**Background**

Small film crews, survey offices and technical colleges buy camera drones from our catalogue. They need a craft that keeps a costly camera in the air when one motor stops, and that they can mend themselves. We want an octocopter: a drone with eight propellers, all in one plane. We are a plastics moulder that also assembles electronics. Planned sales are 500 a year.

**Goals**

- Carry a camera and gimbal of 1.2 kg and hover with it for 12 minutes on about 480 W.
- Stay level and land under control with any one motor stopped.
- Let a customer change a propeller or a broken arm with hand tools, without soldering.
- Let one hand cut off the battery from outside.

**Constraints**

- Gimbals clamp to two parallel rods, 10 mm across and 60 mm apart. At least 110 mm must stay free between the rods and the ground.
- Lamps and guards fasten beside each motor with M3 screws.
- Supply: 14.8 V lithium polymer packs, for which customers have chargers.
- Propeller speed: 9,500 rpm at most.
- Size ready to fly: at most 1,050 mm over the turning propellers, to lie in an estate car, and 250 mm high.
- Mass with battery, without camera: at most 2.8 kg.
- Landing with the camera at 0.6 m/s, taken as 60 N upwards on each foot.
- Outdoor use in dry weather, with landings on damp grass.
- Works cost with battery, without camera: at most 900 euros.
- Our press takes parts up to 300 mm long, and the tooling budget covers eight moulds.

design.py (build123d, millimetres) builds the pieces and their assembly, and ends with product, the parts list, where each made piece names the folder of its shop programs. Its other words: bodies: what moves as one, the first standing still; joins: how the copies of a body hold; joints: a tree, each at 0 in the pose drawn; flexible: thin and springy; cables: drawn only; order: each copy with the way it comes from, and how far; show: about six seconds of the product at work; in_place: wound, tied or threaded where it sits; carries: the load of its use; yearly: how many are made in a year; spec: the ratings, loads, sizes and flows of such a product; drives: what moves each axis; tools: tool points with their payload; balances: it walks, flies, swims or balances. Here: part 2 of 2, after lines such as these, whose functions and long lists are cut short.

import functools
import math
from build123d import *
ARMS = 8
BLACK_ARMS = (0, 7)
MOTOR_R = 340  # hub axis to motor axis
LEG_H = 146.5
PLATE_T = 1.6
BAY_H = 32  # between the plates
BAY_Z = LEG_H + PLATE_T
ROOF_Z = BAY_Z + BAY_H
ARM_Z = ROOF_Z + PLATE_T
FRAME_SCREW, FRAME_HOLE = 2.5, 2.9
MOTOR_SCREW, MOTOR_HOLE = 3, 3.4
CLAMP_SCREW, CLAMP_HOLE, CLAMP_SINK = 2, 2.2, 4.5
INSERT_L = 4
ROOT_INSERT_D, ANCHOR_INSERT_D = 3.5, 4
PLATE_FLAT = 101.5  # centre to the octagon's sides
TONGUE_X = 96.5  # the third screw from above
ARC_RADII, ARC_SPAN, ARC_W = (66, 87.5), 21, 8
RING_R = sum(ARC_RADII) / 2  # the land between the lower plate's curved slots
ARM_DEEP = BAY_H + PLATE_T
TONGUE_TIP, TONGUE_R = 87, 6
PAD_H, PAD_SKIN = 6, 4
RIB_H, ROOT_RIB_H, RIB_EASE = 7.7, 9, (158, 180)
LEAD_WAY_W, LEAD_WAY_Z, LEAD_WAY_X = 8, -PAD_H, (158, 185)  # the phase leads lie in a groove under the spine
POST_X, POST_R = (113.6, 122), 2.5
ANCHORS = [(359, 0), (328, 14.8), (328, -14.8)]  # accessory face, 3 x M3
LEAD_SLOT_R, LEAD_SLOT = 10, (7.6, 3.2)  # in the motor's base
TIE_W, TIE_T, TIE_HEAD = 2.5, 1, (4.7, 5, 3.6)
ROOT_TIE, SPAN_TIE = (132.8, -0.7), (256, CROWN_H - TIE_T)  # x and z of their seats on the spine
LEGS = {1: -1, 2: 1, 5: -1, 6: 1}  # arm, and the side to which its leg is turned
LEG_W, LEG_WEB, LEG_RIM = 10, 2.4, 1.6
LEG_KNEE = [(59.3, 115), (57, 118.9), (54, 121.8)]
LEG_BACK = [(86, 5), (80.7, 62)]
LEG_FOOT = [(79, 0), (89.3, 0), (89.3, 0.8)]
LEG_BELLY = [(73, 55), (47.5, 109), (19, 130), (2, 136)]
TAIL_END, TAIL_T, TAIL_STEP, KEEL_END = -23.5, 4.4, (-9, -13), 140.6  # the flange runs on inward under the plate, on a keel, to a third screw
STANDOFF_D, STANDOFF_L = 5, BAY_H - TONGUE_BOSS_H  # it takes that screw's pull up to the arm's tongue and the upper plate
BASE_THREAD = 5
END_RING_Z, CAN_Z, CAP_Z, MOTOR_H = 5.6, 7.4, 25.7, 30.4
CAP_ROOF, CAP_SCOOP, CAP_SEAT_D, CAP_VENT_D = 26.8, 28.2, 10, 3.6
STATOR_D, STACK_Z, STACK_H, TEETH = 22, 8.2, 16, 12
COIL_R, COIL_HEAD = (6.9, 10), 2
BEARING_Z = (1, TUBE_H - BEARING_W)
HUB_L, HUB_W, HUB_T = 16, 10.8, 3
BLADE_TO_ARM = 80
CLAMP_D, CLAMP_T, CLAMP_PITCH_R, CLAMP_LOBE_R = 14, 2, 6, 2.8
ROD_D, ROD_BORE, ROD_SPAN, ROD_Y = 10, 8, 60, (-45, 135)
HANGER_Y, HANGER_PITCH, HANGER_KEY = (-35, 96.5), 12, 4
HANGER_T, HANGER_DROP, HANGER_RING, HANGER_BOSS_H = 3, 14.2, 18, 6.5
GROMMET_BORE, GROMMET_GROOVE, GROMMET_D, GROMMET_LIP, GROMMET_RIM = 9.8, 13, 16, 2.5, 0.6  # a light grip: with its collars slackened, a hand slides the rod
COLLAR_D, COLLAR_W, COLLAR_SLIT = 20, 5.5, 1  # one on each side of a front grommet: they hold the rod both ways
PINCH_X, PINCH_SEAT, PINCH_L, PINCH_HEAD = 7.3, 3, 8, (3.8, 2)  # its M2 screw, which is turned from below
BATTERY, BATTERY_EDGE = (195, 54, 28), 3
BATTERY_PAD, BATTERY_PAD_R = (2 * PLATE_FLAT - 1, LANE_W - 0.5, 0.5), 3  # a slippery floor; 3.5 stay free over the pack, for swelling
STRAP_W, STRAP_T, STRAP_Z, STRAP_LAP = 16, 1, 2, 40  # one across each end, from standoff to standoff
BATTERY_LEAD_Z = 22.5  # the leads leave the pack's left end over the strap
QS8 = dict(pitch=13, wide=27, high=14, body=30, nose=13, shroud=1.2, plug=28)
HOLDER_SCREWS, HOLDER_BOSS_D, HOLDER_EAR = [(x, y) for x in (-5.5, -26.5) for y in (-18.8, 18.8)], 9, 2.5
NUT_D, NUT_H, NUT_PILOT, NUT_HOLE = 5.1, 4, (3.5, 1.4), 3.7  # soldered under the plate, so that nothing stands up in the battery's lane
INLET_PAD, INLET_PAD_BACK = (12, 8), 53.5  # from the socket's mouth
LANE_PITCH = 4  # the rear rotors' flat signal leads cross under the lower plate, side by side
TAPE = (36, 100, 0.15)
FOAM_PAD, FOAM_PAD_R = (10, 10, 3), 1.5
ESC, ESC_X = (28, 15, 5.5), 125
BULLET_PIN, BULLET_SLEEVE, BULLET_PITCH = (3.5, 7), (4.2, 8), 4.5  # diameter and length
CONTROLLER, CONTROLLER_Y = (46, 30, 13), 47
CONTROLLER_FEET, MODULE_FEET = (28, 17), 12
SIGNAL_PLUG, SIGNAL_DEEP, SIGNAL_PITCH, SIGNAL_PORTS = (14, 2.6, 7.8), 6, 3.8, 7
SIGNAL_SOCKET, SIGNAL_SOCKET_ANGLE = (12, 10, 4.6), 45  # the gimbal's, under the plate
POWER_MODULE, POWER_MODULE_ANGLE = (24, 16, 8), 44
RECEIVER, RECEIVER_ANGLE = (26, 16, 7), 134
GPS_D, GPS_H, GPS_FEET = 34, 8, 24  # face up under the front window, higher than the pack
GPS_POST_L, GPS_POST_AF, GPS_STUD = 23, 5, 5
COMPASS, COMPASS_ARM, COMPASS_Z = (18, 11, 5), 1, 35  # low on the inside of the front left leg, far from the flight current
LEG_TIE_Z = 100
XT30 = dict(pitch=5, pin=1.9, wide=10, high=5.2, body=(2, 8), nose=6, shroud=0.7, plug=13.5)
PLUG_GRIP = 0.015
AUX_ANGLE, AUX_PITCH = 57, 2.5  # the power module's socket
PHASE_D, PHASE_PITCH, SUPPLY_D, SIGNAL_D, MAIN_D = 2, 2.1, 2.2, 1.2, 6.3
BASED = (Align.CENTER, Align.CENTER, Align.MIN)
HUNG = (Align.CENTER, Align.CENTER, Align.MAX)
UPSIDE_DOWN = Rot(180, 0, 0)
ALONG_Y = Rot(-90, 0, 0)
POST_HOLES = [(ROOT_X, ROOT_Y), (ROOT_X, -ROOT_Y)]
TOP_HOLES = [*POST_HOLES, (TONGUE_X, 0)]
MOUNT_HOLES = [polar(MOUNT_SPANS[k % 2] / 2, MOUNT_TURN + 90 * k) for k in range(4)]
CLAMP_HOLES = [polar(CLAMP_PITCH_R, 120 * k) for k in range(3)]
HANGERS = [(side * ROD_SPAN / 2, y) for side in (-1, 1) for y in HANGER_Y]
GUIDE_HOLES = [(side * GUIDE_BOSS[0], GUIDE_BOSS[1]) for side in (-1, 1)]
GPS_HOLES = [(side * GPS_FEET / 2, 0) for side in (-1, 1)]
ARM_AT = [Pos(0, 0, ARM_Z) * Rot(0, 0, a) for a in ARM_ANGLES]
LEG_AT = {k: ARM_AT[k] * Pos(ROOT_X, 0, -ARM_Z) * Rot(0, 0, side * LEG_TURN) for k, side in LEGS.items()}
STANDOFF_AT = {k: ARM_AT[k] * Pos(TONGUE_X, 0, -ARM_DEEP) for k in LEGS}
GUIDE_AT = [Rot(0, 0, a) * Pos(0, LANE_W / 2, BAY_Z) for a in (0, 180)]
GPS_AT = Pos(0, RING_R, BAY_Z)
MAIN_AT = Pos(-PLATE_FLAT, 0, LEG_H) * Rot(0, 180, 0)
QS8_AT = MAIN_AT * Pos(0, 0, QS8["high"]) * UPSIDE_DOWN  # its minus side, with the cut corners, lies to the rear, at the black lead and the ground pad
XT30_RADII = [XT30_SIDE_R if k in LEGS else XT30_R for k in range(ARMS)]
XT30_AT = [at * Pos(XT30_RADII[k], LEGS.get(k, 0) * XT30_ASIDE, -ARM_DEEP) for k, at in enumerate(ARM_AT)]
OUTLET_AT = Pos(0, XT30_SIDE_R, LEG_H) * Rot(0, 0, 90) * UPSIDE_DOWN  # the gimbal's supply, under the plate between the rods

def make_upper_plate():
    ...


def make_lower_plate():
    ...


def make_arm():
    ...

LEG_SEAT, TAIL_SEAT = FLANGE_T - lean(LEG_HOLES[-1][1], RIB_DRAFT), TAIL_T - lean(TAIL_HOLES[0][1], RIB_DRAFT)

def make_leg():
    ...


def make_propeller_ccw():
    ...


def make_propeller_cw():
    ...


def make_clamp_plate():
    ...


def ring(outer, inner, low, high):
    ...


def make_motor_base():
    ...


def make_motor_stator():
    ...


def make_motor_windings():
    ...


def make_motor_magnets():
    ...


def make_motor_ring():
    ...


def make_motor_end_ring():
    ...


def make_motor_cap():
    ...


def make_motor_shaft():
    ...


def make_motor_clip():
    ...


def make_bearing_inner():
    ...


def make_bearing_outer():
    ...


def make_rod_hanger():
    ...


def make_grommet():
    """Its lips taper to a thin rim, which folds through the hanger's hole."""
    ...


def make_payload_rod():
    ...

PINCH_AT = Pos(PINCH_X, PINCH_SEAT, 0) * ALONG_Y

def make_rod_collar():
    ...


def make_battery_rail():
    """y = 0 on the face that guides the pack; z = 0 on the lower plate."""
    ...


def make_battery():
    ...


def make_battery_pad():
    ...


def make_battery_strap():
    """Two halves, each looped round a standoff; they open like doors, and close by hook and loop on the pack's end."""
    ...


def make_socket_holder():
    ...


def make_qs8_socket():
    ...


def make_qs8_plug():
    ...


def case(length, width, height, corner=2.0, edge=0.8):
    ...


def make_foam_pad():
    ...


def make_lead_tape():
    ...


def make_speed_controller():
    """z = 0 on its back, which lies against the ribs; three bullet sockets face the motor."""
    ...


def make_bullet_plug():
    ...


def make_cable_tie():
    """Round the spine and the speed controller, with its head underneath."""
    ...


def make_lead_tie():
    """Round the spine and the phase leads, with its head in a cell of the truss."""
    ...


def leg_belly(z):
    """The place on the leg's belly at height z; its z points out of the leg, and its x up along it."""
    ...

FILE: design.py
def leg_tie(z, proud, wide):
    """A band round the leg and what stands so proud of its belly; z = 0 on the belly."""
    back = Edge.make_three_point_arc(*LEG_BACK, LEG_KNEE[0])
    at = leg_belly(z).position
    deep = back.radius - math.hypot(at.X - back.arc_center.X, z - back.arc_center.Y) + 0.15
    with BuildPart() as tie:
        with BuildSketch(Plane.YZ):
            with BuildSketch() as bundle:
                Polygon((-LEG_W / 2, -deep), (LEG_W / 2, -deep), (LEG_W / 2, 0), (wide / 2, proud), (-wide / 2, proud), (-LEG_W / 2, 0), align=None)
            offset(amount=TIE_T)
            add(bundle.sketch, mode=Mode.SUBTRACT)
        extrude(amount=TIE_W / 2, both=True)
        with Locations((0, 0, proud)):
            Box(*TIE_HEAD, align=BASED)
    return tie.part


def make_compass_tie():
    return leg_tie(COMPASS_Z, FOAM_PAD[2] + COMPASS[2], COMPASS[1])


def make_leg_tie():
    return leg_tie(LEG_TIE_Z, SIGNAL_D, LANE_PITCH)


SIGNAL_PORT_Y = [SIGNAL_PITCH * (k - (SIGNAL_PORTS - 1) / 2) for k in range(SIGNAL_PORTS)]


def make_flight_controller():
    with BuildPart() as controller:
        add(case(*CONTROLLER, edge=1.5))
        with Locations(*[(side * CONTROLLER[0] / 2, y, CONTROLLER[2] / 2) for side in (-1, 1) for y in SIGNAL_PORT_Y]):
            Box(2 * SIGNAL_DEEP, SIGNAL_PLUG[1] - 2 * PLUG_GRIP, SIGNAL_PLUG[2], mode=Mode.SUBTRACT)
        with BuildSketch(Plane.XY.offset(CONTROLLER[2])):  # points forward
            RegularPolygon(5, 3, rotation=90)
        extrude(amount=-0.3, mode=Mode.SUBTRACT)
    return controller.part


def make_signal_plug():
    with BuildPart() as plug:
        Box(*SIGNAL_PLUG, align=(Align.MIN, Align.CENTER, Align.CENTER))
        chamfer(plug.edges().filter_by(Axis.X).group_by(Axis.Y)[0], 0.5)  # its key
    return plug.part


def make_signal_socket():
    with BuildPart() as socket:
        Box(*SIGNAL_SOCKET, align=BASED)
        with Locations((SIGNAL_SOCKET[0] / 2, 0, SIGNAL_SOCKET[2] / 2)):
            Box(2 * SIGNAL_DEEP, SIGNAL_PLUG[2], SIGNAL_PLUG[1], mode=Mode.SUBTRACT)
    return socket.part


def make_compass():
    return case(*COMPASS, edge=0)


def make_power_module():
    return case(*POWER_MODULE)


def make_receiver():
    return case(*RECEIVER)


def make_gps_module():
    with BuildPart() as gps:
        Cylinder(GPS_D / 2, GPS_H, align=BASED)
        fillet(gps.edges().filter_by(GeomType.CIRCLE), 1.5)
        with Locations(*GPS_HOLES):
            Cylinder(FRAME_SCREW / 2, GPS_STUD + 1, align=BASED, mode=Mode.SUBTRACT)
    return gps.part


def xt_section(kind, less=0.0):
    """The keyed section of an XT or QS connector: the minus side has its corners cut."""
    with BuildSketch(Plane.YZ) as section:
        with Locations((0, kind["high"] / 2)):
            Rectangle(kind["wide"] - 2 * less, kind["high"] - 2 * less)
        chamfer(section.vertices().group_by(Axis.X)[-1], kind["high"] / 4 - less / 2)
    return section.sketch


def make_xt30_socket():
    """A right-angle board socket: z = 0 on the board, its pins at x = 0, its mouth towards +x."""
    (back, front), pin, high = XT30["body"], XT30["pin"], XT30["high"]
    with BuildPart() as socket:
        extrude(Pos(back, 0, 0) * xt_section(XT30), amount=front - back, dir=(1, 0, 0))
        extrude(Pos(front, 0, 0) * xt_section(XT30, XT30["shroud"] - PLUG_GRIP), amount=XT30["nose"], dir=(1, 0, 0))
        with GridLocations(0, XT30["pitch"], 1, 2):
            with Locations((0, 0, -PLATE_T - 0.4)):
                Cylinder(pin / 2 - 0.1, PLATE_T + 0.4 + high / 2, align=BASED)
            with Locations((0.5, 0, high / 2)):
                Box(pin + 1.4, pin, pin)
    return socket.part


def make_xt30_plug():
    front = XT30["body"][1]
    with BuildPart() as plug:
        extrude(Pos(front, 0, 0) * xt_section(XT30), amount=XT30["plug"], dir=(1, 0, 0))
        extrude(Pos(front, 0, 0) * xt_section(XT30, XT30["shroud"]), amount=XT30["nose"], dir=(1, 0, 0), mode=Mode.SUBTRACT)
    return plug.part


# ================================================================ standard parts
def screw(d, length, head_d, head_h, key):
    """A button head socket screw, ISO 7380."""
    rim, flat = 0.15 * head_h, 0.22 * head_d
    with BuildPart() as part:
        with BuildSketch(Plane.XZ):
            with BuildLine():
                Polyline((flat, head_h), (0, head_h), (0, -length), (0.38 * d, -length), (d / 2, 0.12 * d - length), (d / 2, 0), (head_d / 2, 0), (head_d / 2, rim))
                RadiusArc((head_d / 2, rim), (flat, head_h), -0.6 * head_d)
            make_face()
        revolve(axis=Axis.Z)
        with BuildSketch(Plane.XY.offset(head_h)):
            RegularPolygon(key / 2, 6, major_radius=False)
        extrude(amount=-0.6 * head_h, mode=Mode.SUBTRACT)
    return part.part


def make_plate_screw():
    return screw(FRAME_SCREW, 6, 4.7, 1.4, 1.5)


def make_leg_screw():
    return screw(FRAME_SCREW, 8, 4.7, 1.4, 1.5)


def make_standoff_screw():
    return screw(FRAME_SCREW, 12, 4.7, 1.4, 1.5)


def make_motor_screw():
    return screw(MOTOR_SCREW, 8, 5.7, 1.65, 2)


def make_clamp_screw():
    """A countersunk socket screw, ISO 10642 M2 x 8."""
    r, head, length = CLAMP_SCREW / 2, CLAMP_SINK / 2, 8
    with BuildPart() as part:
        with BuildSketch(Plane.XZ):
            Polygon((0, 0), (0, -length), (r - 0.2, -length), (r, 0.2 - length), (r, r - head), (head, 0), align=None)
        revolve(axis=Axis.Z)
        with BuildSketch():
            RegularPolygon(0.65, 6, major_radius=False)
        extrude(amount=-0.8, mode=Mode.SUBTRACT)
    return part.part


def make_pinch_screw():
    """A socket cap screw, ISO 4762 M2 x 8."""
    with BuildPart() as part:
        Cylinder(CLAMP_SCREW / 2, PINCH_L, align=HUNG)
        Cylinder(PINCH_HEAD[0] / 2, PINCH_HEAD[1], align=BASED)
        with BuildSketch(Plane.XY.offset(PINCH_HEAD[1])):
            RegularPolygon(0.75, 6, major_radius=False)
        extrude(amount=-1, mode=Mode.SUBTRACT)
    return part.part


def make_root_insert():
    return ring(ROOT_INSERT_D, FRAME_SCREW, -INSERT_L, 0)


def make_anchor_insert():
    return ring(ANCHOR_INSERT_D, MOTOR_SCREW, -INSERT_L, 0)


def make_solder_nut():
    with BuildPart() as nut:
        add(ring(NUT_D, FRAME_SCREW, 0, NUT_H))
        add(ring(NUT_PILOT[0], FRAME_SCREW, -NUT_PILOT[1], 0))
    return nut.part


def make_leg_standoff():
    return ring(STANDOFF_D, FRAME_SCREW, 0, STANDOFF_L)


def make_gps_standoff():
    with BuildPart() as standoff:
        with BuildSketch():
            RegularPolygon(GPS_POST_AF / 2, 6, major_radius=False)
        extrude(amount=GPS_POST_L)
        Cylinder(FRAME_SCREW / 2, GPS_POST_L + GPS_STUD, align=BASED)
        Cylinder(FRAME_SCREW / 2, GPS_STUD + 1, align=BASED, mode=Mode.SUBTRACT)
    return standoff.part


# ================================================================ places
def on_ring(angle, z):
    """On the land between the lower plate's curved slots, with x outward."""
    return Rot(0, 0, angle) * Pos(RING_R, 0, z)


def places(groups):
    return [at for group in groups.values() for at in group]


SENSE = [1 - 2 * (k % 2) for k in range(ARMS)]  # 1: anticlockwise from above
MOTOR_AT = [arm * Pos(MOTOR_R, 0, 0) for arm in ARM_AT]
ROTOR_AT = [motor * Rot(0, 0, sense * (BLADE_TO_ARM - 90)) for motor, sense in zip(MOTOR_AT, SENSE)]
ORANGE_ARMS = [k for k in range(ARMS) if k not in BLACK_ARMS]
PLAIN_ARMS = [k for k in range(ARMS) if k not in LEGS]
HANGER_AT = [Pos(x, y, LEG_H) for x, y in HANGERS]
COLLAR_AT = [Pos(x * ROD_SPAN / 2, HANGER_Y[1] + y * (HANGER_T / 2 + GROMMET_LIP + COLLAR_W / 2), LEG_H - HANGER_DROP) * ALONG_Y for x in (-1, 1) for y in (-1, 1)]
ESC_Z = -ROOT_RIB_H - ESC[2] / 2
BATTERY_Z = BAY_Z + BATTERY_PAD[2]
SHELF_Z = BAY_Z + FOAM_PAD[2]
ON_FOAM = Pos(0, 0, FOAM_PAD[2])
POWER_MODULE_AT, RECEIVER_AT = [on_ring(angle, BAY_Z) * Rot(0, 0, 90) for angle in (POWER_MODULE_ANGLE, RECEIVER_ANGLE)]
SIGNAL_SOCKET_AT = on_ring(SIGNAL_SOCKET_ANGLE, LEG_H) * UPSIDE_DOWN
COMPASS_AT = LEG_AT[COMPASS_ARM] * leg_belly(COMPASS_Z)
# the flight controller's ports: left (-1) or right, and from the rear forward
PORTS = {"rotor 2": (-1, 0), "compass": (-1, 2), "receiver": (-1, 3), "rotor 1": (-1, 4), "rotor 3": (-1, 5), "rotor 4": (-1, 6),
         "rotor 7": (1, 0), "gimbal": (1, 1), "power": (1, 2), "rotor 8": (1, 3), "gps": (1, 4), "rotor 6": (1, 5), "rotor 5": (1, 6)}
PORT_AT = {name: Pos(side * (CONTROLLER[0] / 2 - SIGNAL_DEEP), CONTROLLER_Y + SIGNAL_PORT_Y[k], SHELF_Z + CONTROLLER[2] / 2) * Rot(0, 0, 90 - 90 * side)
           for name, (side, k) in PORTS.items()}
FOAM_AT = {"Flight controller-1": [Pos(x * CONTROLLER_FEET[0] / 2, CONTROLLER_Y + y * CONTROLLER_FEET[1] / 2, BAY_Z) for x in (-1, 1) for y in (-1, 1)],
           "Power module-1": [POWER_MODULE_AT * Pos(side * MODULE_FEET / 2, 0, 0) for side in (-1, 1)],
           "Radio receiver-1": [RECEIVER_AT * Pos(side * MODULE_FEET / 2, 0, 0) for side in (-1, 1)],
           "Gimbal signal socket-1": [SIGNAL_SOCKET_AT], "Compass-1": [COMPASS_AT]}
# over a leg, the tongue's screw passes through into the standoff, and needs no insert
TOP_FIXINGS = [POST_HOLES if k in LEGS else TOP_HOLES for k in range(ARMS)]
INSERT_AT = {**{("top", k): [at * Pos(x, y, -PLATE_T) for x, y in TOP_FIXINGS[k]] for k, at in enumerate(ARM_AT)},
             **{("bottom", k): [at * Pos(x, y, -ARM_DEEP) * UPSIDE_DOWN for x, y in POST_HOLES] for k, at in enumerate(ARM_AT)},
             **{("hanger", k): [at * Pos(side * HANGER_PITCH / 2, 0, 0) for side in (-1, 1)] for k, at in enumerate(HANGER_AT)},
             **{("rail", k): [at * Pos(x, y, 0) * UPSIDE_DOWN for x, y in GUIDE_HOLES] for k, at in enumerate(GUIDE_AT)}}
PLATE_SCREW_AT = {**{key: [at * Pos(0, 0, PLATE_T) for at in group] for key, group in INSERT_AT.items() if key not in [("bottom", k) for k in LEGS]},
                  "gps": [GPS_AT * Pos(x, y, -PLATE_T) * UPSIDE_DOWN for x, y in GPS_HOLES], "holder": [MAIN_AT * Pos(x, y, NUT_H + HOLDER_EAR) for x, y in HOLDER_SCREWS]}

if __name__ == "__main__":
    arm, leg, clamp, hanger, grommet, rod = make_arm(), make_leg(), make_clamp_plate(), make_rod_hanger(), make_grommet(), make_payload_rod()
    propeller_ccw, propeller_cw = make_propeller_ccw(), make_propeller_cw()
    base, stator, windings, outer, inner = make_motor_base(), make_motor_stator(), make_motor_windings(), make_bearing_outer(), make_bearing_inner()
    shaft, clip, cap, can, end_ring, magnets = make_motor_shaft(), make_motor_clip(), make_motor_cap(), make_motor_ring(), make_motor_end_ring(), make_motor_magnets()
    esc, tie, socket, plug, signal_plug = make_speed_controller(), make_cable_tie(), make_xt30_socket(), make_xt30_plug(), make_signal_plug()
    plate_screw, leg_screw, motor_screw, clamp_screw = make_plate_screw(), make_leg_screw(), make_motor_screw(), make_clamp_screw()
    root_insert, anchor_insert, strap, foam = make_root_insert(), make_anchor_insert(), make_battery_strap(), make_foam_pad()
    bullet, lead_tie, rail, collar, nut = make_bullet_plug(), make_lead_tie(), make_battery_rail(), make_rod_collar(), make_solder_nut()
    standoff, standoff_screw, gps_standoff, pinch_screw = make_leg_standoff(), make_standoff_screw(), make_gps_standoff(), make_pinch_screw()
    assembly = Compound(children=[
        Pos(0, 0, LEG_H) * make_lower_plate(),  # Lower plate-1
        Pos(0, 0, ROOF_Z) * make_upper_plate(),  # Upper plate-1
        *[ARM_AT[k] * arm for k in ORANGE_ARMS],  # Orange arm
        *[ARM_AT[k] * arm for k in BLACK_ARMS],  # Black arm
        *[at * leg for at in LEG_AT.values()],  # Landing leg
        *[at * standoff for at in STANDOFF_AT.values()],  # Leg standoff
        *[at * base for at in MOTOR_AT],  # Motor base
        *[at * stator for at in MOTOR_AT],  # Motor stator
        *[at * windings for at in MOTOR_AT],  # Motor windings
        *[at * Pos(0, 0, z) * outer for at in MOTOR_AT for z in BEARING_Z],  # Motor bearing outer ring
        *[at * Pos(0, 0, z) * inner for at in MOTOR_AT for z in BEARING_Z],  # Motor bearing inner ring
        *[at * shaft for at in ROTOR_AT],  # Motor shaft
        *[at * clip for at in ROTOR_AT],  # Motor shaft clip
        *[at * cap for at in ROTOR_AT],  # Motor cap
        *[at * can for at in ROTOR_AT],  # Motor rotor ring
        *[at * end_ring for at in ROTOR_AT],  # Motor end ring
        *[at * magnets for at in ROTOR_AT],  # Motor magnets
        *[at * Pos(0, 0, MOTOR_H) * Rot(0, 0, -90) * propeller_ccw for at in ROTOR_AT[0::2]],  # Propeller CCW
        *[at * Pos(0, 0, MOTOR_H) * Rot(0, 0, -90) * propeller_cw for at in ROTOR_AT[1::2]],  # Propeller CW
        *[at * Pos(0, 0, MOTOR_H + HUB_T) * clamp for at in ROTOR_AT],  # Clamp plate
        *[at * Pos(x, y, MOTOR_H + HUB_T + CLAMP_T) * clamp_screw for at in ROTOR_AT for x, y in CLAMP_HOLES],  # Clamp screw with thread lock
        *[at * Pos(x, y, -PAD_SKIN) * UPSIDE_DOWN * motor_screw for at in MOTOR_AT for x, y in MOUNT_HOLES],  # Motor screw with thread lock
        *[at * Pos(x, y, -PAD_H) * UPSIDE_DOWN * anchor_insert for at in ARM_AT for x, y in ANCHORS],  # Anchor insert
        *[at * root_insert for at in places(INSERT_AT)],  # Frame insert
        *[at * plate_screw for at in places(PLATE_SCREW_AT)],  # Plate screw with thread lock
        *[at * Pos(0, 0, -PLATE_T - TAIL_SEAT) * UPSIDE_DOWN * standoff_screw for at in STANDOFF_AT.values()],  # Standoff screw with thread lock
        *[at * Pos(0, 0, ARM_DEEP) * standoff_screw for at in STANDOFF_AT.values()],  # Standoff screw with thread lock
        *[ARM_AT[k] * Pos(x, y, LEG_H - LEG_SEAT - ARM_Z) * UPSIDE_DOWN * leg_screw for k in LEGS for x, y in POST_HOLES],  # Leg screw with thread lock
        *[at * hanger for at in HANGER_AT],  # Rod hanger
        *[at * Pos(0, 0, -HANGER_DROP) * ALONG_Y * grommet for at in HANGER_AT],  # Grommet
        *[Pos(side * ROD_SPAN / 2, ROD_Y[0], LEG_H - HANGER_DROP) * ALONG_Y * rod for side in (-1, 1)],  # Payload rod
        *[at * collar for at in COLLAR_AT],  # Rod collar
        *[at * PINCH_AT * pinch_screw for at in COLLAR_AT],  # Collar screw with thread lock
        *[at * Pos(ESC_X, 0, -ROOT_RIB_H) * esc for at in ARM_AT],  # Speed controller
        *[at * Pos(ESC_X + ESC[0], i * BULLET_PITCH, ESC_Z) * Rot(0, 90, 0) * bullet for at in ARM_AT for i in (-1, 0, 1)],  # Bullet plug
        *[ARM_AT[k] * Pos(ROOT_TIE[0], 0, 0) * tie for k in ORANGE_ARMS],  # Orange cable tie
        *[ARM_AT[k] * Pos(ROOT_TIE[0], 0, 0) * tie for k in BLACK_ARMS],  # Black cable tie
        *[ARM_AT[k] * Pos(SPAN_TIE[0], 0, 0) * lead_tie for k in ORANGE_ARMS],  # Orange lead tie
        *[ARM_AT[k] * Pos(SPAN_TIE[0], 0, 0) * lead_tie for k in BLACK_ARMS],  # Black lead tie
        *[at * socket for at in (*XT30_AT, OUTLET_AT)],  # XT30 socket
        *[at * plug for at in XT30_AT],  # XT30 plug
        QS8_AT * make_qs8_socket(),  # QS8 socket-1
        QS8_AT * make_qs8_plug(),  # QS8 plug-1
        MAIN_AT * make_socket_holder(),  # Socket holder-1
        *[MAIN_AT * Pos(x, y, 0) * nut for x, y in HOLDER_SCREWS],  # Solder nut
        *[at * rail for at in GUIDE_AT],  # Battery rail
        Pos(0, 0, BAY_Z) * make_battery_pad(),  # Battery pad-1
        Pos(0, 0, LEG_H) * UPSIDE_DOWN * make_lead_tape(),  # Lead tape-1
        Pos(0, 0, BATTERY_Z) * make_battery(),  # Battery-1
        *[Pos(0, 0, BAY_Z + STRAP_Z) * Rot(0, 0, a) * strap for a in (0, 180)],  # Battery strap
        *[at * foam for at in places(FOAM_AT)],  # Foam pad
        Pos(0, CONTROLLER_Y, SHELF_Z) * make_flight_controller(),  # Flight controller-1
        *[at * signal_plug for at in PORT_AT.values()],  # Signal plug
        POWER_MODULE_AT * ON_FOAM * make_power_module(),  # Power module-1
        RECEIVER_AT * ON_FOAM * make_receiver(),  # Radio receiver-1
        SIGNAL_SOCKET_AT * ON_FOAM * make_signal_socket(),  # Gimbal signal socket-1
        *[GPS_AT * Pos(x, y, 0) * gps_standoff for x, y in GPS_HOLES],  # GPS standoff
        GPS_AT * Pos(0, 0, GPS_POST_L) * make_gps_module(),  # GPS module-1
        COMPASS_AT * ON_FOAM * make_compass(),  # Compass-1
        COMPASS_AT * make_compass_tie(),  # Compass tie-1
        LEG_AT[COMPASS_ARM] * leg_belly(LEG_TIE_Z) * make_leg_tie(),  # Leg tie-1
    ])


# ================================================================ product
MOTOR = "brushless outrunner motor 2216, 880 KV, 14.8 V, 15 A, 220 W, sensorless, with two 684ZZ bearings"
CLAMP_PLATE_SCREW, MOUNT_SCREW = "Clamp screw with thread lock", "Motor screw with thread lock"
PLATE_SCREW, LEG_SCREW = "Plate screw with thread lock", "Leg screw with thread lock"
STANDOFF_SCREW, COLLAR_SCREW = "Standoff screw with thread lock", "Collar screw with thread lock"
CABLE_TIE = {"bought": "cable tie 2.5 x 100, nylon, UV-stabilised, 80 N", "material": "pa66", "grams": 0.3, "flexible": True}
UP, DOWN = [0, 0, 1], [0, 0, -1]
PAYLOAD_KG, GRAVITY = 1.2, 9.81
PEAK_THRUST, LANDING_FORCE = 10, 60  # N on a rotor, and on a foot when the loaded craft lands at 0.6 m/s


def copies(piece, first, count=1):
    return [f"{piece}-{first + 1 + i}" for i in range(count)]


def among(piece, groups, *keys):
    """The copies that stand in those groups of places."""
    owners = [key for key, group in groups.items() for _ in group]
    return [f"{piece}-{n + 1}" for n, key in enumerate(owners) if key in keys]


def inserts(*key):
    return among("Frame insert", INSERT_AT, key)


def plate_screws(*keys):
    return among(PLATE_SCREW, PLATE_SCREW_AT, *keys)


def foam_under(*modules):
    return among("Foam pad", FOAM_AT, *modules)


def coloured(thing, k):
    return f"Black {thing}-{BLACK_ARMS.index(k) + 1}" if k in BLACK_ARMS else f"Orange {thing}-{ORANGE_ARMS.index(k) + 1}"


def propeller(k):
    return f"Propeller {'CCW' if SENSE[k] > 0 else 'CW'}-{k // 2 + 1}"


def motor_fixed(k):
    return [f"Motor {part}-{k + 1}" for part in ("base", "stator", "windings")] + copies("Motor bearing outer ring", 2 * k, 2)


def motor_turning(k):
    return [f"Motor {part}-{k + 1}" for part in ("shaft", "shaft clip", "cap", "rotor ring", "end ring", "magnets")] + copies("Motor bearing inner ring", 2 * k, 2)


def bottom_inserts(k):
    return inserts("bottom", k) + copies("Anchor insert", 3 * k, 3)


def tapped(d, pitch, holes, low, high):
    return [{"male": False, "d": d, "pitch": pitch, "from": [x, y, low], "to": [x, y, high]} for x, y in holes]


def motor_part(material, finish, grams, **more):
    return {"bought": MOTOR, "material": material, "finish": finish, "grams": grams, **more}


def put(names, way, travel):
    return {"put": names if isinstance(names, list) else [names], "from": list(way), "travel": travel}


def way(at, direction=(1, 0, 0)):
    return [round(v, 4) for v in (at * Pos(*direction)).position - at.position]


def stop(at, point, direction):
    """A point of a cable's way, given in the coordinates of what stands at that place."""
    return ["frame", [round(v, 2) for v in (at * Pos(*point)).position], way(at, Vector(direction).normalized())]


def cable(d, finish, *stops):
    return {"d": d, "finish": finish, "through": list(stops)}


def arm_cables(k):
    arm, socket, out, inward = ARM_AT[k], XT30_AT[k], (1, 0, 0), (-1, 0, 0)
    lie, rise = LEAD_WAY_Z - PHASE_D / 2 - 0.1, MOTOR_R - LEAD_SLOT_R
    phases = [cable(PHASE_D, "black silicone", stop(arm, (ESC_X + ESC[0] + BULLET_SLEEVE[1], i * BULLET_PITCH, ESC_Z), out),
                    stop(arm, (LEAD_WAY_X[0] + 18, i * PHASE_PITCH, lie - 2.4), (1, 0, 0.15)),
                    stop(arm, (LEAD_WAY_X[1] + 10, i * PHASE_PITCH, lie), out), stop(arm, (rise - 7, i * PHASE_PITCH, lie), out),
                    stop(arm, (rise, i * PHASE_PITCH, 0), UP), stop(arm, (rise, i * PHASE_PITCH, STACK_Z - COIL_HEAD), UP)) for i in (-1, 0, 1)]
    supply = [cable(SUPPLY_D, colour, stop(socket, (XT30["body"][1] + XT30["plug"], side * XT30["pitch"] / 2, XT30["high"] / 2), out),
                    stop(arm, (POST_X[0], side * XT30["pitch"] / 2, 9 - ARM_DEEP), (1, 0, 0.9)),
                    stop(arm, (ESC_X, side * XT30["pitch"] / 2, ESC_Z - 0.5), (1, 0, 1))) for side, colour in ((-1, "dark red silicone"), (1, "black silicone"))]
    return [*phases, *supply, throttle_lead(k)]


def into(port):
    return stop(PORT_AT[port], (SIGNAL_PLUG[0], 0, 0), (-1, 0, 0))


def through_slot(x, y, direction):
    return stop(Pos(), (x, y, LEG_H + PLATE_T / 2), direction)


def round_to(port, side, z):
    """From in front of the flight controller round its corner, into a port."""
    wide = CONTROLLER[0] / 2 + SIGNAL_PLUG[0] - SIGNAL_DEEP + 4
    return [stop(Pos(), (side * wide, ARC_RADII[0] + 2, z), (side, 0, 0)), into(port)]


def throttle_lead(k):
    """Through the fork and past the standoff; from a rear arm, down through the rear slot, under the plate and up through the front one."""
    arm, port, inward, aside = ARM_AT[k], f"rotor {k + 1}", (-1, 0, 0), LEGS.get(k, 0)
    side, slot, level = math.copysign(1, PORT_AT[port].position.X), ARC_RADII[0], BAY_Z + 8 + 3 * abs(aside)
    start = [stop(arm, (ESC_X, 0, ESC_Z + 1), inward), stop(arm, (POST_X[0], 0, ESC_Z + 1), inward), stop(arm, (TONGUE_X, aside * (STANDOFF_D + 1), ESC_Z + 1), inward)]
    if way(arm)[1] > 0:
        near = stop(Pos(), (side * 58, PORT_AT[port].position.Y + 2, level + 3), (-side, 0, -0.3)) if aside else stop(Pos(), (side * 42, slot - 4, level + 8), (0, -1, -0.5))
        return cable(SIGNAL_D, "black pvc", *start, near, into(port))
    lane = side * LANE_PITCH * (0.5 + abs(aside))
    under = [stop(Pos(), (lane, y, LEG_H - SIGNAL_D / 2 - drop), (0, 1, 0)) for y, drop in ((5 - slot, 3), (-TAPE[1] / 2, 0), (TAPE[1] / 2, 0), (slot - 5, 3))]
    return cable(SIGNAL_D, "black pvc", *start, stop(Pos(), (lane + side * 8, -slot, level), (-side, 0, 0)), through_slot(lane, -slot, DOWN), *under, through_slot(lane, slot, UP),
                 stop(Pos(), (lane + side * 8, slot + 1, level), (side, 0, 0)), *round_to(port, side, level))


def main_leads(side, colour):
    """The pack's lead, in an open loop from its left end down into the plug; and the craft's, from the socket to its pad."""
    y, axis, bend = side * QS8["pitch"] / 2, QS8["high"] / 2, 3.1 * MAIN_D
    leaves, turn, paired = LEG_H - BATTERY_Z - BATTERY_LEAD_Z, QS8["plug"] + 34, side * MAIN_D / 2
    top = leaves + MAIN_D
    return [cable(MAIN_D, colour, stop(MAIN_AT, (BATTERY[0] / 2 - PLATE_FLAT, paired, leaves), (1, 0, 0)), stop(MAIN_AT, (turn, paired, top), (1, 0, 0)),
                  stop(MAIN_AT, (turn + bend, paired, top + bend), UP), stop(MAIN_AT, (turn, paired, top + 2 * bend), (-1, 0, 0)), stop(MAIN_AT, (QS8["plug"], y, axis), (-1, 0, 0))),
            cable(MAIN_D, colour, stop(MAIN_AT, (-QS8["body"], y, axis), (-1, 0, 0)), stop(MAIN_AT, (-INLET_PAD_BACK, y, MAIN_D / 2), (-1, 0, 0)))]


def compass_lead():
    """Up the leg's belly, under its keel and the plate, and up through a slot."""
    leg, slot, lie = LEG_AT[COMPASS_ARM], Rot(0, 0, RECEIVER_ANGLE), (0, 0, SIGNAL_D / 2 + 0.1)
    return cable(SIGNAL_D, "black pvc", stop(COMPASS_AT, (COMPASS[0] / 2, 0, FOAM_PAD[2] + COMPASS[2] / 2), (1, 0, 0)),
                 *[stop(leg * leg_belly(z), lie, (1, 0, 0)) for z in (2 * COMPASS_Z, LEG_TIE_Z)],
                 stop(leg, (LEG_BELLY[2][0], 0, LEG_BELLY[2][1] - 2), (-1, 0, 0.45)), stop(leg, (TAIL_END, 0, KEEL_END - 3), (-1, -0.6, 0.1)),
                 stop(slot, (ARC_RADII[0] + 6, 0, LEG_H - 5), (-1, 0, 0)), stop(slot, (ARC_RADII[0], 0, LEG_H + PLATE_T / 2), UP), into("compass"))


def hub_cables():
    aux, lid, outlet = on_ring(AUX_ANGLE, BAY_Z), FOAM_PAD[2] + POWER_MODULE[2], Rot(0, 0, SIGNAL_SOCKET_ANGLE)
    feed = [cable(SIGNAL_D, colour, stop(aux, (side * AUX_PITCH / 2, 0, 0), UP), stop(aux, (side * AUX_PITCH / 2, 0, lid + 2), UP),
                  stop(POWER_MODULE_AT, (POWER_MODULE[0] / 2 - 4, -side * AUX_PITCH / 2, lid), DOWN)) for side, colour in ((-1, "dark red pvc"), (1, "black pvc"))]
    return [*main_leads(1, "dark red silicone"), *main_leads(-1, "black silicone"), *feed, compass_lead(),
            cable(SIGNAL_D, "black pvc", stop(POWER_MODULE_AT, (-6, POWER_MODULE[1] / 2, lid - 2), (0, 1, 0)), into("power")),
            cable(SIGNAL_D, "black pvc", stop(RECEIVER_AT, (-6, RECEIVER[1] / 2, lid - 3), (0, 1, 0)), into("receiver")),
            cable(SIGNAL_D, "black pvc", stop(GPS_AT, (GPS_D / 2, 0, GPS_POST_L + GPS_H / 3), (1, 0, 0)), *round_to("gps", 1, BAY_Z + 17)),
            cable(SIGNAL_D, "black pvc", stop(SIGNAL_SOCKET_AT, (-SIGNAL_SOCKET[0] / 2, 0, FOAM_PAD[2] + SIGNAL_SOCKET[2] / 2), (-1, 0, 0)),
                  stop(outlet, (ARC_RADII[0] - 1, 0, LEG_H + PLATE_T / 2), UP), into("gimbal"))]

def arm_steps(k):
    return {"group": f"arm {k + 1}", "steps": [
        {"put": [coloured("arm", k)]}, put(inserts("top", k), UP, 10), put(bottom_inserts(k), DOWN, 10),
        put(motor_fixed(k) + motor_turning(k), UP, 15), put(copies(MOUNT_SCREW, 4 * k, 4), DOWN, 15),
        put(f"Speed controller-{k + 1}", DOWN, 30), {"put": copies("Bullet plug", 3 * k, 3), "path": [list(Vector(way(ARM_AT[k])) * (BULLET_PIN[1] + 0.5)), [0, 0, -15]]},
        {"put": [coloured("cable tie", k), coloured("lead tie", k)], "in_place": "tied"}]}


def plug_step(k):
    """Down inside the tongue's tip, outward over the socket, and back into its mouth."""
    out, free = Vector(way(XT30_AT[k])), XT30["nose"] + 0.3
    back = XT30_RADII[k] + XT30["body"][1] + XT30["plug"] + free - TONGUE_TIP + 2
    return {"put": [f"XT30 plug-{k + 1}"], "path": [list(out * free), [0, 0, 8], list(out * -back), [0, 0, BAY_H]]}


def hanger_steps(k):
    return [{"group": f"hanger {k + 1}", "steps": [{"put": [f"Rod hanger-{k + 1}"]}, put(inserts("hanger", k), UP, 10), put(f"Grommet-{k + 1}", (0, 1, 0), 10)]},
            put(f"@hanger {k + 1}", DOWN, 15), put(plate_screws(("hanger", k)), UP, 10)]


def rail_steps(k):
    return [{"group": f"rail {k + 1}", "steps": [{"put": [f"Battery rail-{k + 1}"]}, put(inserts("rail", k), DOWN, 10)]},
            put(f"@rail {k + 1}", UP, 20), put(plate_screws(("rail", k)), DOWN, 10)]


def leg_steps(n, k):
    """The leg's tail is screwed to its standoff first, so that the leg is fast before the arm comes."""
    return [put(f"Landing leg-{n + 1}", DOWN, 20), put(f"Leg standoff-{n + 1}", UP, 20), put(f"{STANDOFF_SCREW}-{n + 1}", DOWN, 15),
            arm_steps(k), put(f"@arm {k + 1}", UP, 40), put(copies(LEG_SCREW, 2 * n, 2), DOWN, 12)]


COMPASS_LEG = f"Landing leg-{list(LEGS).index(COMPASS_ARM) + 1}"
STRAP_POSTS = [[f"Leg standoff-{n + 1}" for n, at in enumerate(STANDOFF_AT.values()) if side * at.position.X > 0] for side in (1, -1)]

product = {
    "name": "Octocopter multirotor camera drone",
    "yearly": 500,
    "pieces": {
        # the plates' finish is black solder mask; the lower one's solder joints are brushed with liquid insulation at assembly, which is not drawn
        "Lower plate": {"folder": "lower_plate", "material": "FR4", "finish": "#383838 plastic"},
        "Upper plate": {"folder": "upper_plate", "material": "FR4", "finish": "#383838 plastic"},
        "Orange arm": {"folder": "arm", "material": "PA6-GF30", "finish": "#f7821b plastic"},
        "Black arm": {"folder": "arm", "material": "PA6-GF30", "finish": "#303030 plastic"},
        "Landing leg": {"folder": "leg", "material": "PA6-GF30", "finish": "#303030 plastic"},
        "Propeller CCW": {"folder": "propeller_ccw", "material": "PA6-GF30", "finish": "#3a3a3a plastic"},
        "Propeller CW": {"folder": "propeller_cw", "material": "PA6-GF30", "finish": "#3a3a3a plastic"},
        "Clamp plate": {"folder": "clamp_plate", "material": "aluminium 5052-H32", "finish": "black anodised"},
        "Rod hanger": {"folder": "rod_hanger", "material": "PA6-GF30", "finish": "#303030 plastic"},
        "Battery rail": {"folder": "battery_rail", "material": "PA6-GF30", "finish": "#303030 plastic"},
        "Socket holder": {"folder": "socket_holder", "material": "PA6-GF30 V0", "finish": "#303030 plastic"},
        "Battery pad": {"folder": "battery_pad", "material": "PET", "finish": "black plastic"},
        "Foam pad": {"folder": "foam_pad", "material": "foam", "finish": "black foam"},
        "Motor base": motor_part("aluminium 6061-T6", "#333333 paint", 5.5, threads=tapped(MOTOR_SCREW, 0.5, MOUNT_HOLES, 0, BASE_THREAD)),
        "Motor stator": motor_part("electrical steel", "steel", 19),
        "Motor windings": motor_part("copper", "copper", 11),
        "Motor bearing outer ring": motor_part("bearing steel 100Cr6", "steel", 0.7),
        "Motor bearing inner ring": motor_part("bearing steel 100Cr6", "steel", 0.3),
        "Motor shaft": motor_part("stainless steel 420", "steel", 3.3),
        "Motor shaft clip": motor_part("spring steel", "blackened steel", 0.1),
        "Motor cap": motor_part("aluminium 6061-T6", "#333333 paint", 4.3, threads=tapped(CLAMP_SCREW, 0.4, CLAMP_HOLES, MOTOR_H, CAP_ROOF)),
        "Motor rotor ring": motor_part("steel", "#050505 paint", 16.5),
        "Motor end ring": motor_part("aluminium 6061-T6", "#333333 paint", 0.7),
        "Motor magnets": motor_part("neodymium", "nickel", 8),
        CLAMP_PLATE_SCREW: {"bought": "ISO10642 M2x8", "finish": "stainless steel"},
        MOUNT_SCREW: {"bought": "ISO7380 M3x8", "finish": "black zinc steel"},
        PLATE_SCREW: {"bought": "ISO7380 M2.5x6", "material": "stainless steel 304", "finish": "blackened stainless steel"},
        LEG_SCREW: {"bought": "ISO7380 M2.5x8", "material": "stainless steel 304", "finish": "blackened stainless steel"},
        STANDOFF_SCREW: {"bought": "ISO7380 M2.5x12", "material": "stainless steel 304", "finish": "blackened stainless steel"},
        "Leg standoff": {"bought": "round standoff M2.5 x 27, 5 across, tapped through, aluminium", "material": "aluminium 6061-T6", "finish": "black anodised", "grams": 1.1,
                         "threads": tapped(FRAME_SCREW, 0.45, [(0, 0)], 0, STANDOFF_L)},
        "GPS standoff": {"bought": "male-female hexagon standoff M2.5 x 23 + 5, 5 across flats, nylon", "material": "pa66", "finish": "black plastic", "grams": 0.6,
                         "threads": [*tapped(FRAME_SCREW, 0.45, [(0, 0)], 0, GPS_STUD + 1),
                                     {"male": True, "d": FRAME_SCREW, "pitch": 0.45, "from": [0, 0, GPS_POST_L], "to": [0, 0, GPS_POST_L + GPS_STUD]}]},
        "Solder nut": {"bought": "surface-mount spacer M2.5 x 4, tapped through, tinned steel", "material": "steel", "finish": "steel", "grams": 0.5,
                       "threads": tapped(FRAME_SCREW, 0.45, [(0, 0)], -NUT_PILOT[1], NUT_H)},
        "Anchor insert": {"bought": "INSERT M3x4"},
        "Frame insert": {"bought": "INSERT M2.5x4"},
        "Grommet": {"bought": "rubber grommet for a 13 mm hole, 13 x 9.8, 3 mm panel", "material": "rubber EPDM", "finish": "black rubber", "grams": 0.9},
        "Payload rod": {"bought": "carbon fibre tube 10 x 8 x 180", "material": "carbon fibre", "finish": "#202020 plastic", "grams": 8},
        "Rod collar": {"bought": "thin clamping shaft collar 10 x 20 x 5.5, slit, tapped M2", "material": "aluminium 6061-T6", "finish": "black anodised", "grams": 3.2,
                       "threads": [{"male": False, "d": CLAMP_SCREW, "pitch": 0.4, "from": [PINCH_X, -COLLAR_SLIT / 2, 0], "to": [PINCH_X, PINCH_SEAT - PINCH_L - 0.5, 0]}]},
        COLLAR_SCREW: {"bought": "ISO4762 M2x8", "finish": "stainless steel"},
        "Speed controller": {"bought": "brushless speed controller (ESC) 30 A, 2 to 4 cells, in heat-shrink sleeve, with leads", "material": "FR4", "finish": "black plastic", "grams": 18},
        "Bullet plug": {"bought": "bullet plug 3.5 mm, gold-plated, in heat-shrink sleeve", "material": "brass", "finish": "black plastic", "grams": 0.6},
        **{f"{colour} {use} tie": {**CABLE_TIE, "finish": finish} for colour, finish in (("Orange", "#f7821b plastic"), ("Black", "#303030 plastic")) for use in ("cable", "lead")},
        **{f"{use} tie": {**CABLE_TIE, "finish": "#303030 plastic"} for use in ("Compass", "Leg")},
        "Lead tape": {"bought": "self-adhesive waterproof cloth tape, 36 wide", "material": "fabric", "finish": "black fabric", "grams": 0.7, "flexible": True},
        "XT30 socket": {"bought": "XT30PW-F right-angle board socket, 15 A lasting, 30 A peak", "material": "pa66", "finish": "black plastic", "grams": 1.5},
        "XT30 plug": {"bought": "XT30U-M keyed plug, 15 A lasting, 30 A peak", "material": "pa66", "finish": "black plastic", "grams": 1.2},
        "QS8 socket": {"bought": "QS8-S keyed connector, male half, 8 mm contacts for 8 AWG, 110 A lasting, 180 A peak", "material": "pa66", "finish": "black plastic", "grams": 18},
        "QS8 plug": {"bought": "QS8-S keyed anti-spark connector, female half, 8 mm contacts for 8 AWG, 110 A lasting, 180 A peak", "material": "pa66", "finish": "black plastic", "grams": 18},
        # the pack's short balance lead, used only for charging, is not drawn
        "Battery": {"bought": "lithium polymer battery pack 4S, 14.8 V, 8 Ah, 25C, with 8 AWG leads and balance lead", "material": "lithium polymer", "finish": "#262626 plastic", "grams": 690},
        "Battery strap": {"bought": "hook-and-loop strap 16 wide, two halves 70 long with looped ends", "material": "fabric", "finish": "black fabric", "grams": 2, "flexible": True},
        "Flight controller": {"bought": "flight controller for eight rotors, 5 V, with gyroscopes, accelerometers and barometer", "material": "ABS", "finish": "#262626 plastic", "grams": 27},
        "Signal plug": {"bought": "keyed signal plug, 3 pins at 2.54", "material": "pa66", "finish": "black plastic", "grams": 0.5},
        "Gimbal signal socket": {"bought": "keyed signal socket, 3 pins at 2.54, on an extension lead", "material": "pa66", "finish": "black plastic", "grams": 1},
        "Power module": {"bought": "power module, step-down regulator 14.8 V to 5 V, 3 A, with voltage sensing", "material": "FR4", "finish": "black plastic", "grams": 12},
        "Radio receiver": {"bought": "radio receiver 2.4 GHz, 5 V, serial output", "material": "ABS", "finish": "black plastic", "grams": 8},
        "GPS module": {"bought": "satellite receiver (GPS) with patch antenna, 5 V", "material": "ABS", "finish": "black plastic", "grams": 16,
                       "threads": tapped(FRAME_SCREW, 0.45, GPS_HOLES, 0, GPS_STUD + 1)},
        "Compass": {"bought": "three-axis compass module, 5 V, potted, with lead", "material": "ABS", "finish": "black plastic", "grams": 3},
    },
    "bodies": {"frame": ["Lower plate-1"],
               **{f"rotor {k + 1}": [*motor_turning(k), propeller(k), f"Clamp plate-{k + 1}", *copies(CLAMP_PLATE_SCREW, 3 * k, 3)] for k in range(ARMS)}},
    "joins": [
        # the inserts are heat-set: their knurls melt into the bores, and are drawn at the bores' size
        *[[insert, coloured("arm", k), "press"] for k in range(ARMS) for insert in inserts("top", k) + bottom_inserts(k)],
        *[[insert, f"Rod hanger-{k + 1}", "press"] for k in range(len(HANGERS)) for insert in inserts("hanger", k)],
        *[[insert, f"Battery rail-{k + 1}", "press"] for k in range(len(GUIDE_AT)) for insert in inserts("rail", k)],
        *[[f"Grommet-{k + 1}", f"Rod hanger-{k + 1}", "snap"] for k in range(len(HANGERS))],
        *[[f"Payload rod-{k // 2 + 1}", f"Grommet-{k + 1}", "press"] for k in range(len(HANGERS))],
        *[[f"Rod collar-{k + 1}", f"Payload rod-{k // 2 + 1}", "clamp"] for k in range(len(COLLAR_AT))],
        *[[coloured("cable tie", k), held, "tie"] for k in range(ARMS) for held in (coloured("arm", k), f"Speed controller-{k + 1}")],
        *[[coloured("lead tie", k), coloured("arm", k), "tie"] for k in range(ARMS)],
        ["Compass tie-1", "Compass-1", "tie"], ["Compass tie-1", COMPASS_LEG, "tie"], ["Leg tie-1", COMPASS_LEG, "tie"],
        *[[part, "Lower plate-1", "solder"] for part in copies("XT30 socket", 0, ARMS + 1) + copies("Solder nut", 0, len(HOLDER_SCREWS))],
        # plugs are held by their sprung contacts and come off by hand
        *[[f"XT30 plug-{k + 1}", f"XT30 socket-{k + 1}", "press"] for k in range(ARMS)],
        ["QS8 plug-1", "QS8 socket-1", "press"],
        *[[plug, "Flight controller-1", "press"] for plug in copies("Signal plug", 0, len(PORTS))],
        *[[plug, f"Speed controller-{k + 1}", "press"] for k in range(ARMS) for plug in copies("Bullet plug", 3 * k, 3)],
        # pads and tape are self-adhesive, and the straps close by hook and loop
        *[[stuck, "Lower plate-1", "glue"] for stuck in ("Battery pad-1", "Lead tape-1")],
        *[[f"Battery strap-{n + 1}", held, "tie"] for n, posts in enumerate(STRAP_POSTS) for held in ("Battery-1", *posts)],
        *[[pad, held, "glue"] for module in FOAM_AT for pad in foam_under(module) for held in (COMPASS_LEG if module == "Compass-1" else "Lower plate-1", module)],
    ],
    "joints": [{"name": f"rotor {k + 1}", "type": "hinge", "on": "frame", "moves": f"rotor {k + 1}", "at": list(MOTOR_AT[k].position), "axis": UP} for k in range(ARMS)],
    "drives": [{"joint": f"rotor {k + 1}", "by": [f"Motor stator-{k + 1}", f"Motor magnets-{k + 1}"], "rated": 0.11, "peak": 0.17, "speed": 9500 * 6, "brake": False} for k in range(ARMS)],
    # the camera and its gimbal hang from both rods, each of which takes half
    "tools": [{"on": f"Payload rod-{k + 1}", "at": [side * ROD_SPAN / 2, 0, LEG_H - HANGER_DROP], "payload_kg": PAYLOAD_KG / 2} for k, side in enumerate((-1, 1))],
    "carries": [{"on": copies("Payload rod", 0, 2), "newtons": round(PAYLOAD_KG * GRAVITY)}],
    "balances": True,  # it flies
    # Rails
    #   14.8 V, 32 A in hover and 127 A at peak: battery, 8 AWG leads, QS8, two solder pads under the holder, the inner planes of the lower plate. Pulling the QS8,
    #     which stands free under the left rim, isolates the craft; the radio arms and disarms the motors. As on other multirotors the pack has no protection board
    #     and the bus no main fuse, since either would drop the craft. Every branch has a fuse; the flight controller lands the craft when the voltage runs low.
    #   14.8 V, 5 A for gimbal and video link: XT30 socket J11, under the plate between the rods, through F11; their tilt signal comes to a socket beside it.
    #   5 V, 3 A: power module, fed from the lower plate's J10 through F9, 2 A; it supplies the flight controller, and through that the receiver, GPS module and compass.
    # Motors 1 to 8, 15 A at peak: each has a 30 A speed controller under its arm, fed through F1 to F8, 20 A, by an 18 AWG pair from XT30 socket J1 to J8
    #   through the forked root; three phase leads with bullet plugs run under the spine and up through the pad; a flat three-core lead brings the throttle
    #   from the flight controller. They have no brakes or encoders: the controllers read the voltage of the idle phase.
    # Sensors: gyroscopes, accelerometers and barometer in the flight controller; the GPS module and the compass each on a lead of their own.
    "cables": [*[lead for k in range(ARMS) for lead in arm_cables(k)], *hub_cables()],
    # plugs and speed controllers come on their leads, and are listed one by one
    "order": [
        {"put": ["Lower plate-1"]},
        put(copies("XT30 socket", 0, ARMS), UP, 10),
        put([f"XT30 socket-{ARMS + 1}", *copies("Solder nut", 0, len(HOLDER_SCREWS))], DOWN, 10),
        put("QS8 socket-1", DOWN, 10),
        put("Socket holder-1", DOWN, 20),
        put(plate_screws("holder"), DOWN, 10),
        put("Battery pad-1", UP, 10),
        *[step for k in range(len(HANGERS)) for step in hanger_steps(k)],
        *[step for k in range(len(GUIDE_AT)) for step in rail_steps(k)],
        *[step for n, k in enumerate(LEGS) for step in leg_steps(n, k)],
        *[step for k in PLAIN_ARMS for step in (arm_steps(k), put(f"@arm {k + 1}", UP, 40), put(plate_screws(("bottom", k)), DOWN, 10))],
        *[plug_step(k) for k in range(ARMS)],
        put(foam_under("Flight controller-1", "Power module-1", "Radio receiver-1"), UP, 40),
        put(["Flight controller-1", "Power module-1", "Radio receiver-1"], UP, 40),
        {"group": "gps", "steps": [{"put": ["GPS module-1"]}, put(copies("GPS standoff", 0, 2), DOWN, 10)]},
        put("@gps", UP, 40),
        put(plate_screws("gps"), DOWN, 10),
        put(foam_under("Gimbal signal socket-1"), DOWN, 10),
        put("Gimbal signal socket-1", DOWN, 10),
        put(foam_under("Compass-1"), way(COMPASS_AT, UP), 10),
        put("Compass-1", way(COMPASS_AT, UP), 10),
        {"put": ["Compass tie-1", "Leg tie-1"], "in_place": "tied"},
        *[put(f"Signal plug-{n + 1}", way(at), 8) for n, at in enumerate(PORT_AT.values())],
        put("Lead tape-1", DOWN, 30),
        *[step for k in range(2) for step in (put(f"Rod collar-{2 * k + 1}", DOWN, 25), put(f"Payload rod-{k + 1}", (0, 1, 0), 190), put(f"Rod collar-{2 * k + 2}", (0, 1, 0), 40))],
        put(copies(COLLAR_SCREW, 0, len(COLLAR_AT)), DOWN, 12),
        put("Upper plate-1", UP, 30),  # nothing is fixed or wired to it
        put(plate_screws(*[("top", k) for k in range(ARMS)]) + copies(STANDOFF_SCREW, len(LEGS), len(LEGS)), UP, 15),
        {"put": ["Battery strap-1"], "in_place": "tied"},  # the right one stays closed, as the pack's stop
        put("Battery-1", (-1, 0, 0), 225),  # its leads and plug follow, and stay outside
        {"put": ["Battery strap-2"], "in_place": "tied"},
        put([propeller(k) for k in range(ARMS)], UP, 10),
        put(copies("Clamp plate", 0, ARMS), UP, 10),
        put(copies(CLAMP_PLATE_SCREW, 0, 3 * ARMS), UP, 12),
        put("QS8 plug-1", way(MAIN_AT), 20),  # last, because it makes the craft live
    ],
    "show": [{"move": {f"rotor {k + 1}": SENSE[k] * turned[k % 2] for k in range(ARMS)}, "seconds": 2, "steady": True} for turned in ((360, 360), (1800, 1800), (3600, 2880))],
    "spec": {"grams": 2540, "volts": 14.8, "watts": 480, "run_hours": 0.2, "rpm": 9500, "use": "outdoor",
             "loads": [{"on": "Motor base-1", "newtons": PEAK_THRUST, "way": UP, "at": list(MOTOR_AT[0].position)},
                       {"on": "Landing leg-1", "newtons": LANDING_FORCE, "way": UP, "at": list((LEG_AT[min(LEGS)] * Pos((LEG_FOOT[0][0] + LEG_FOOT[1][0]) / 2, 0, 0)).position)}]},
}
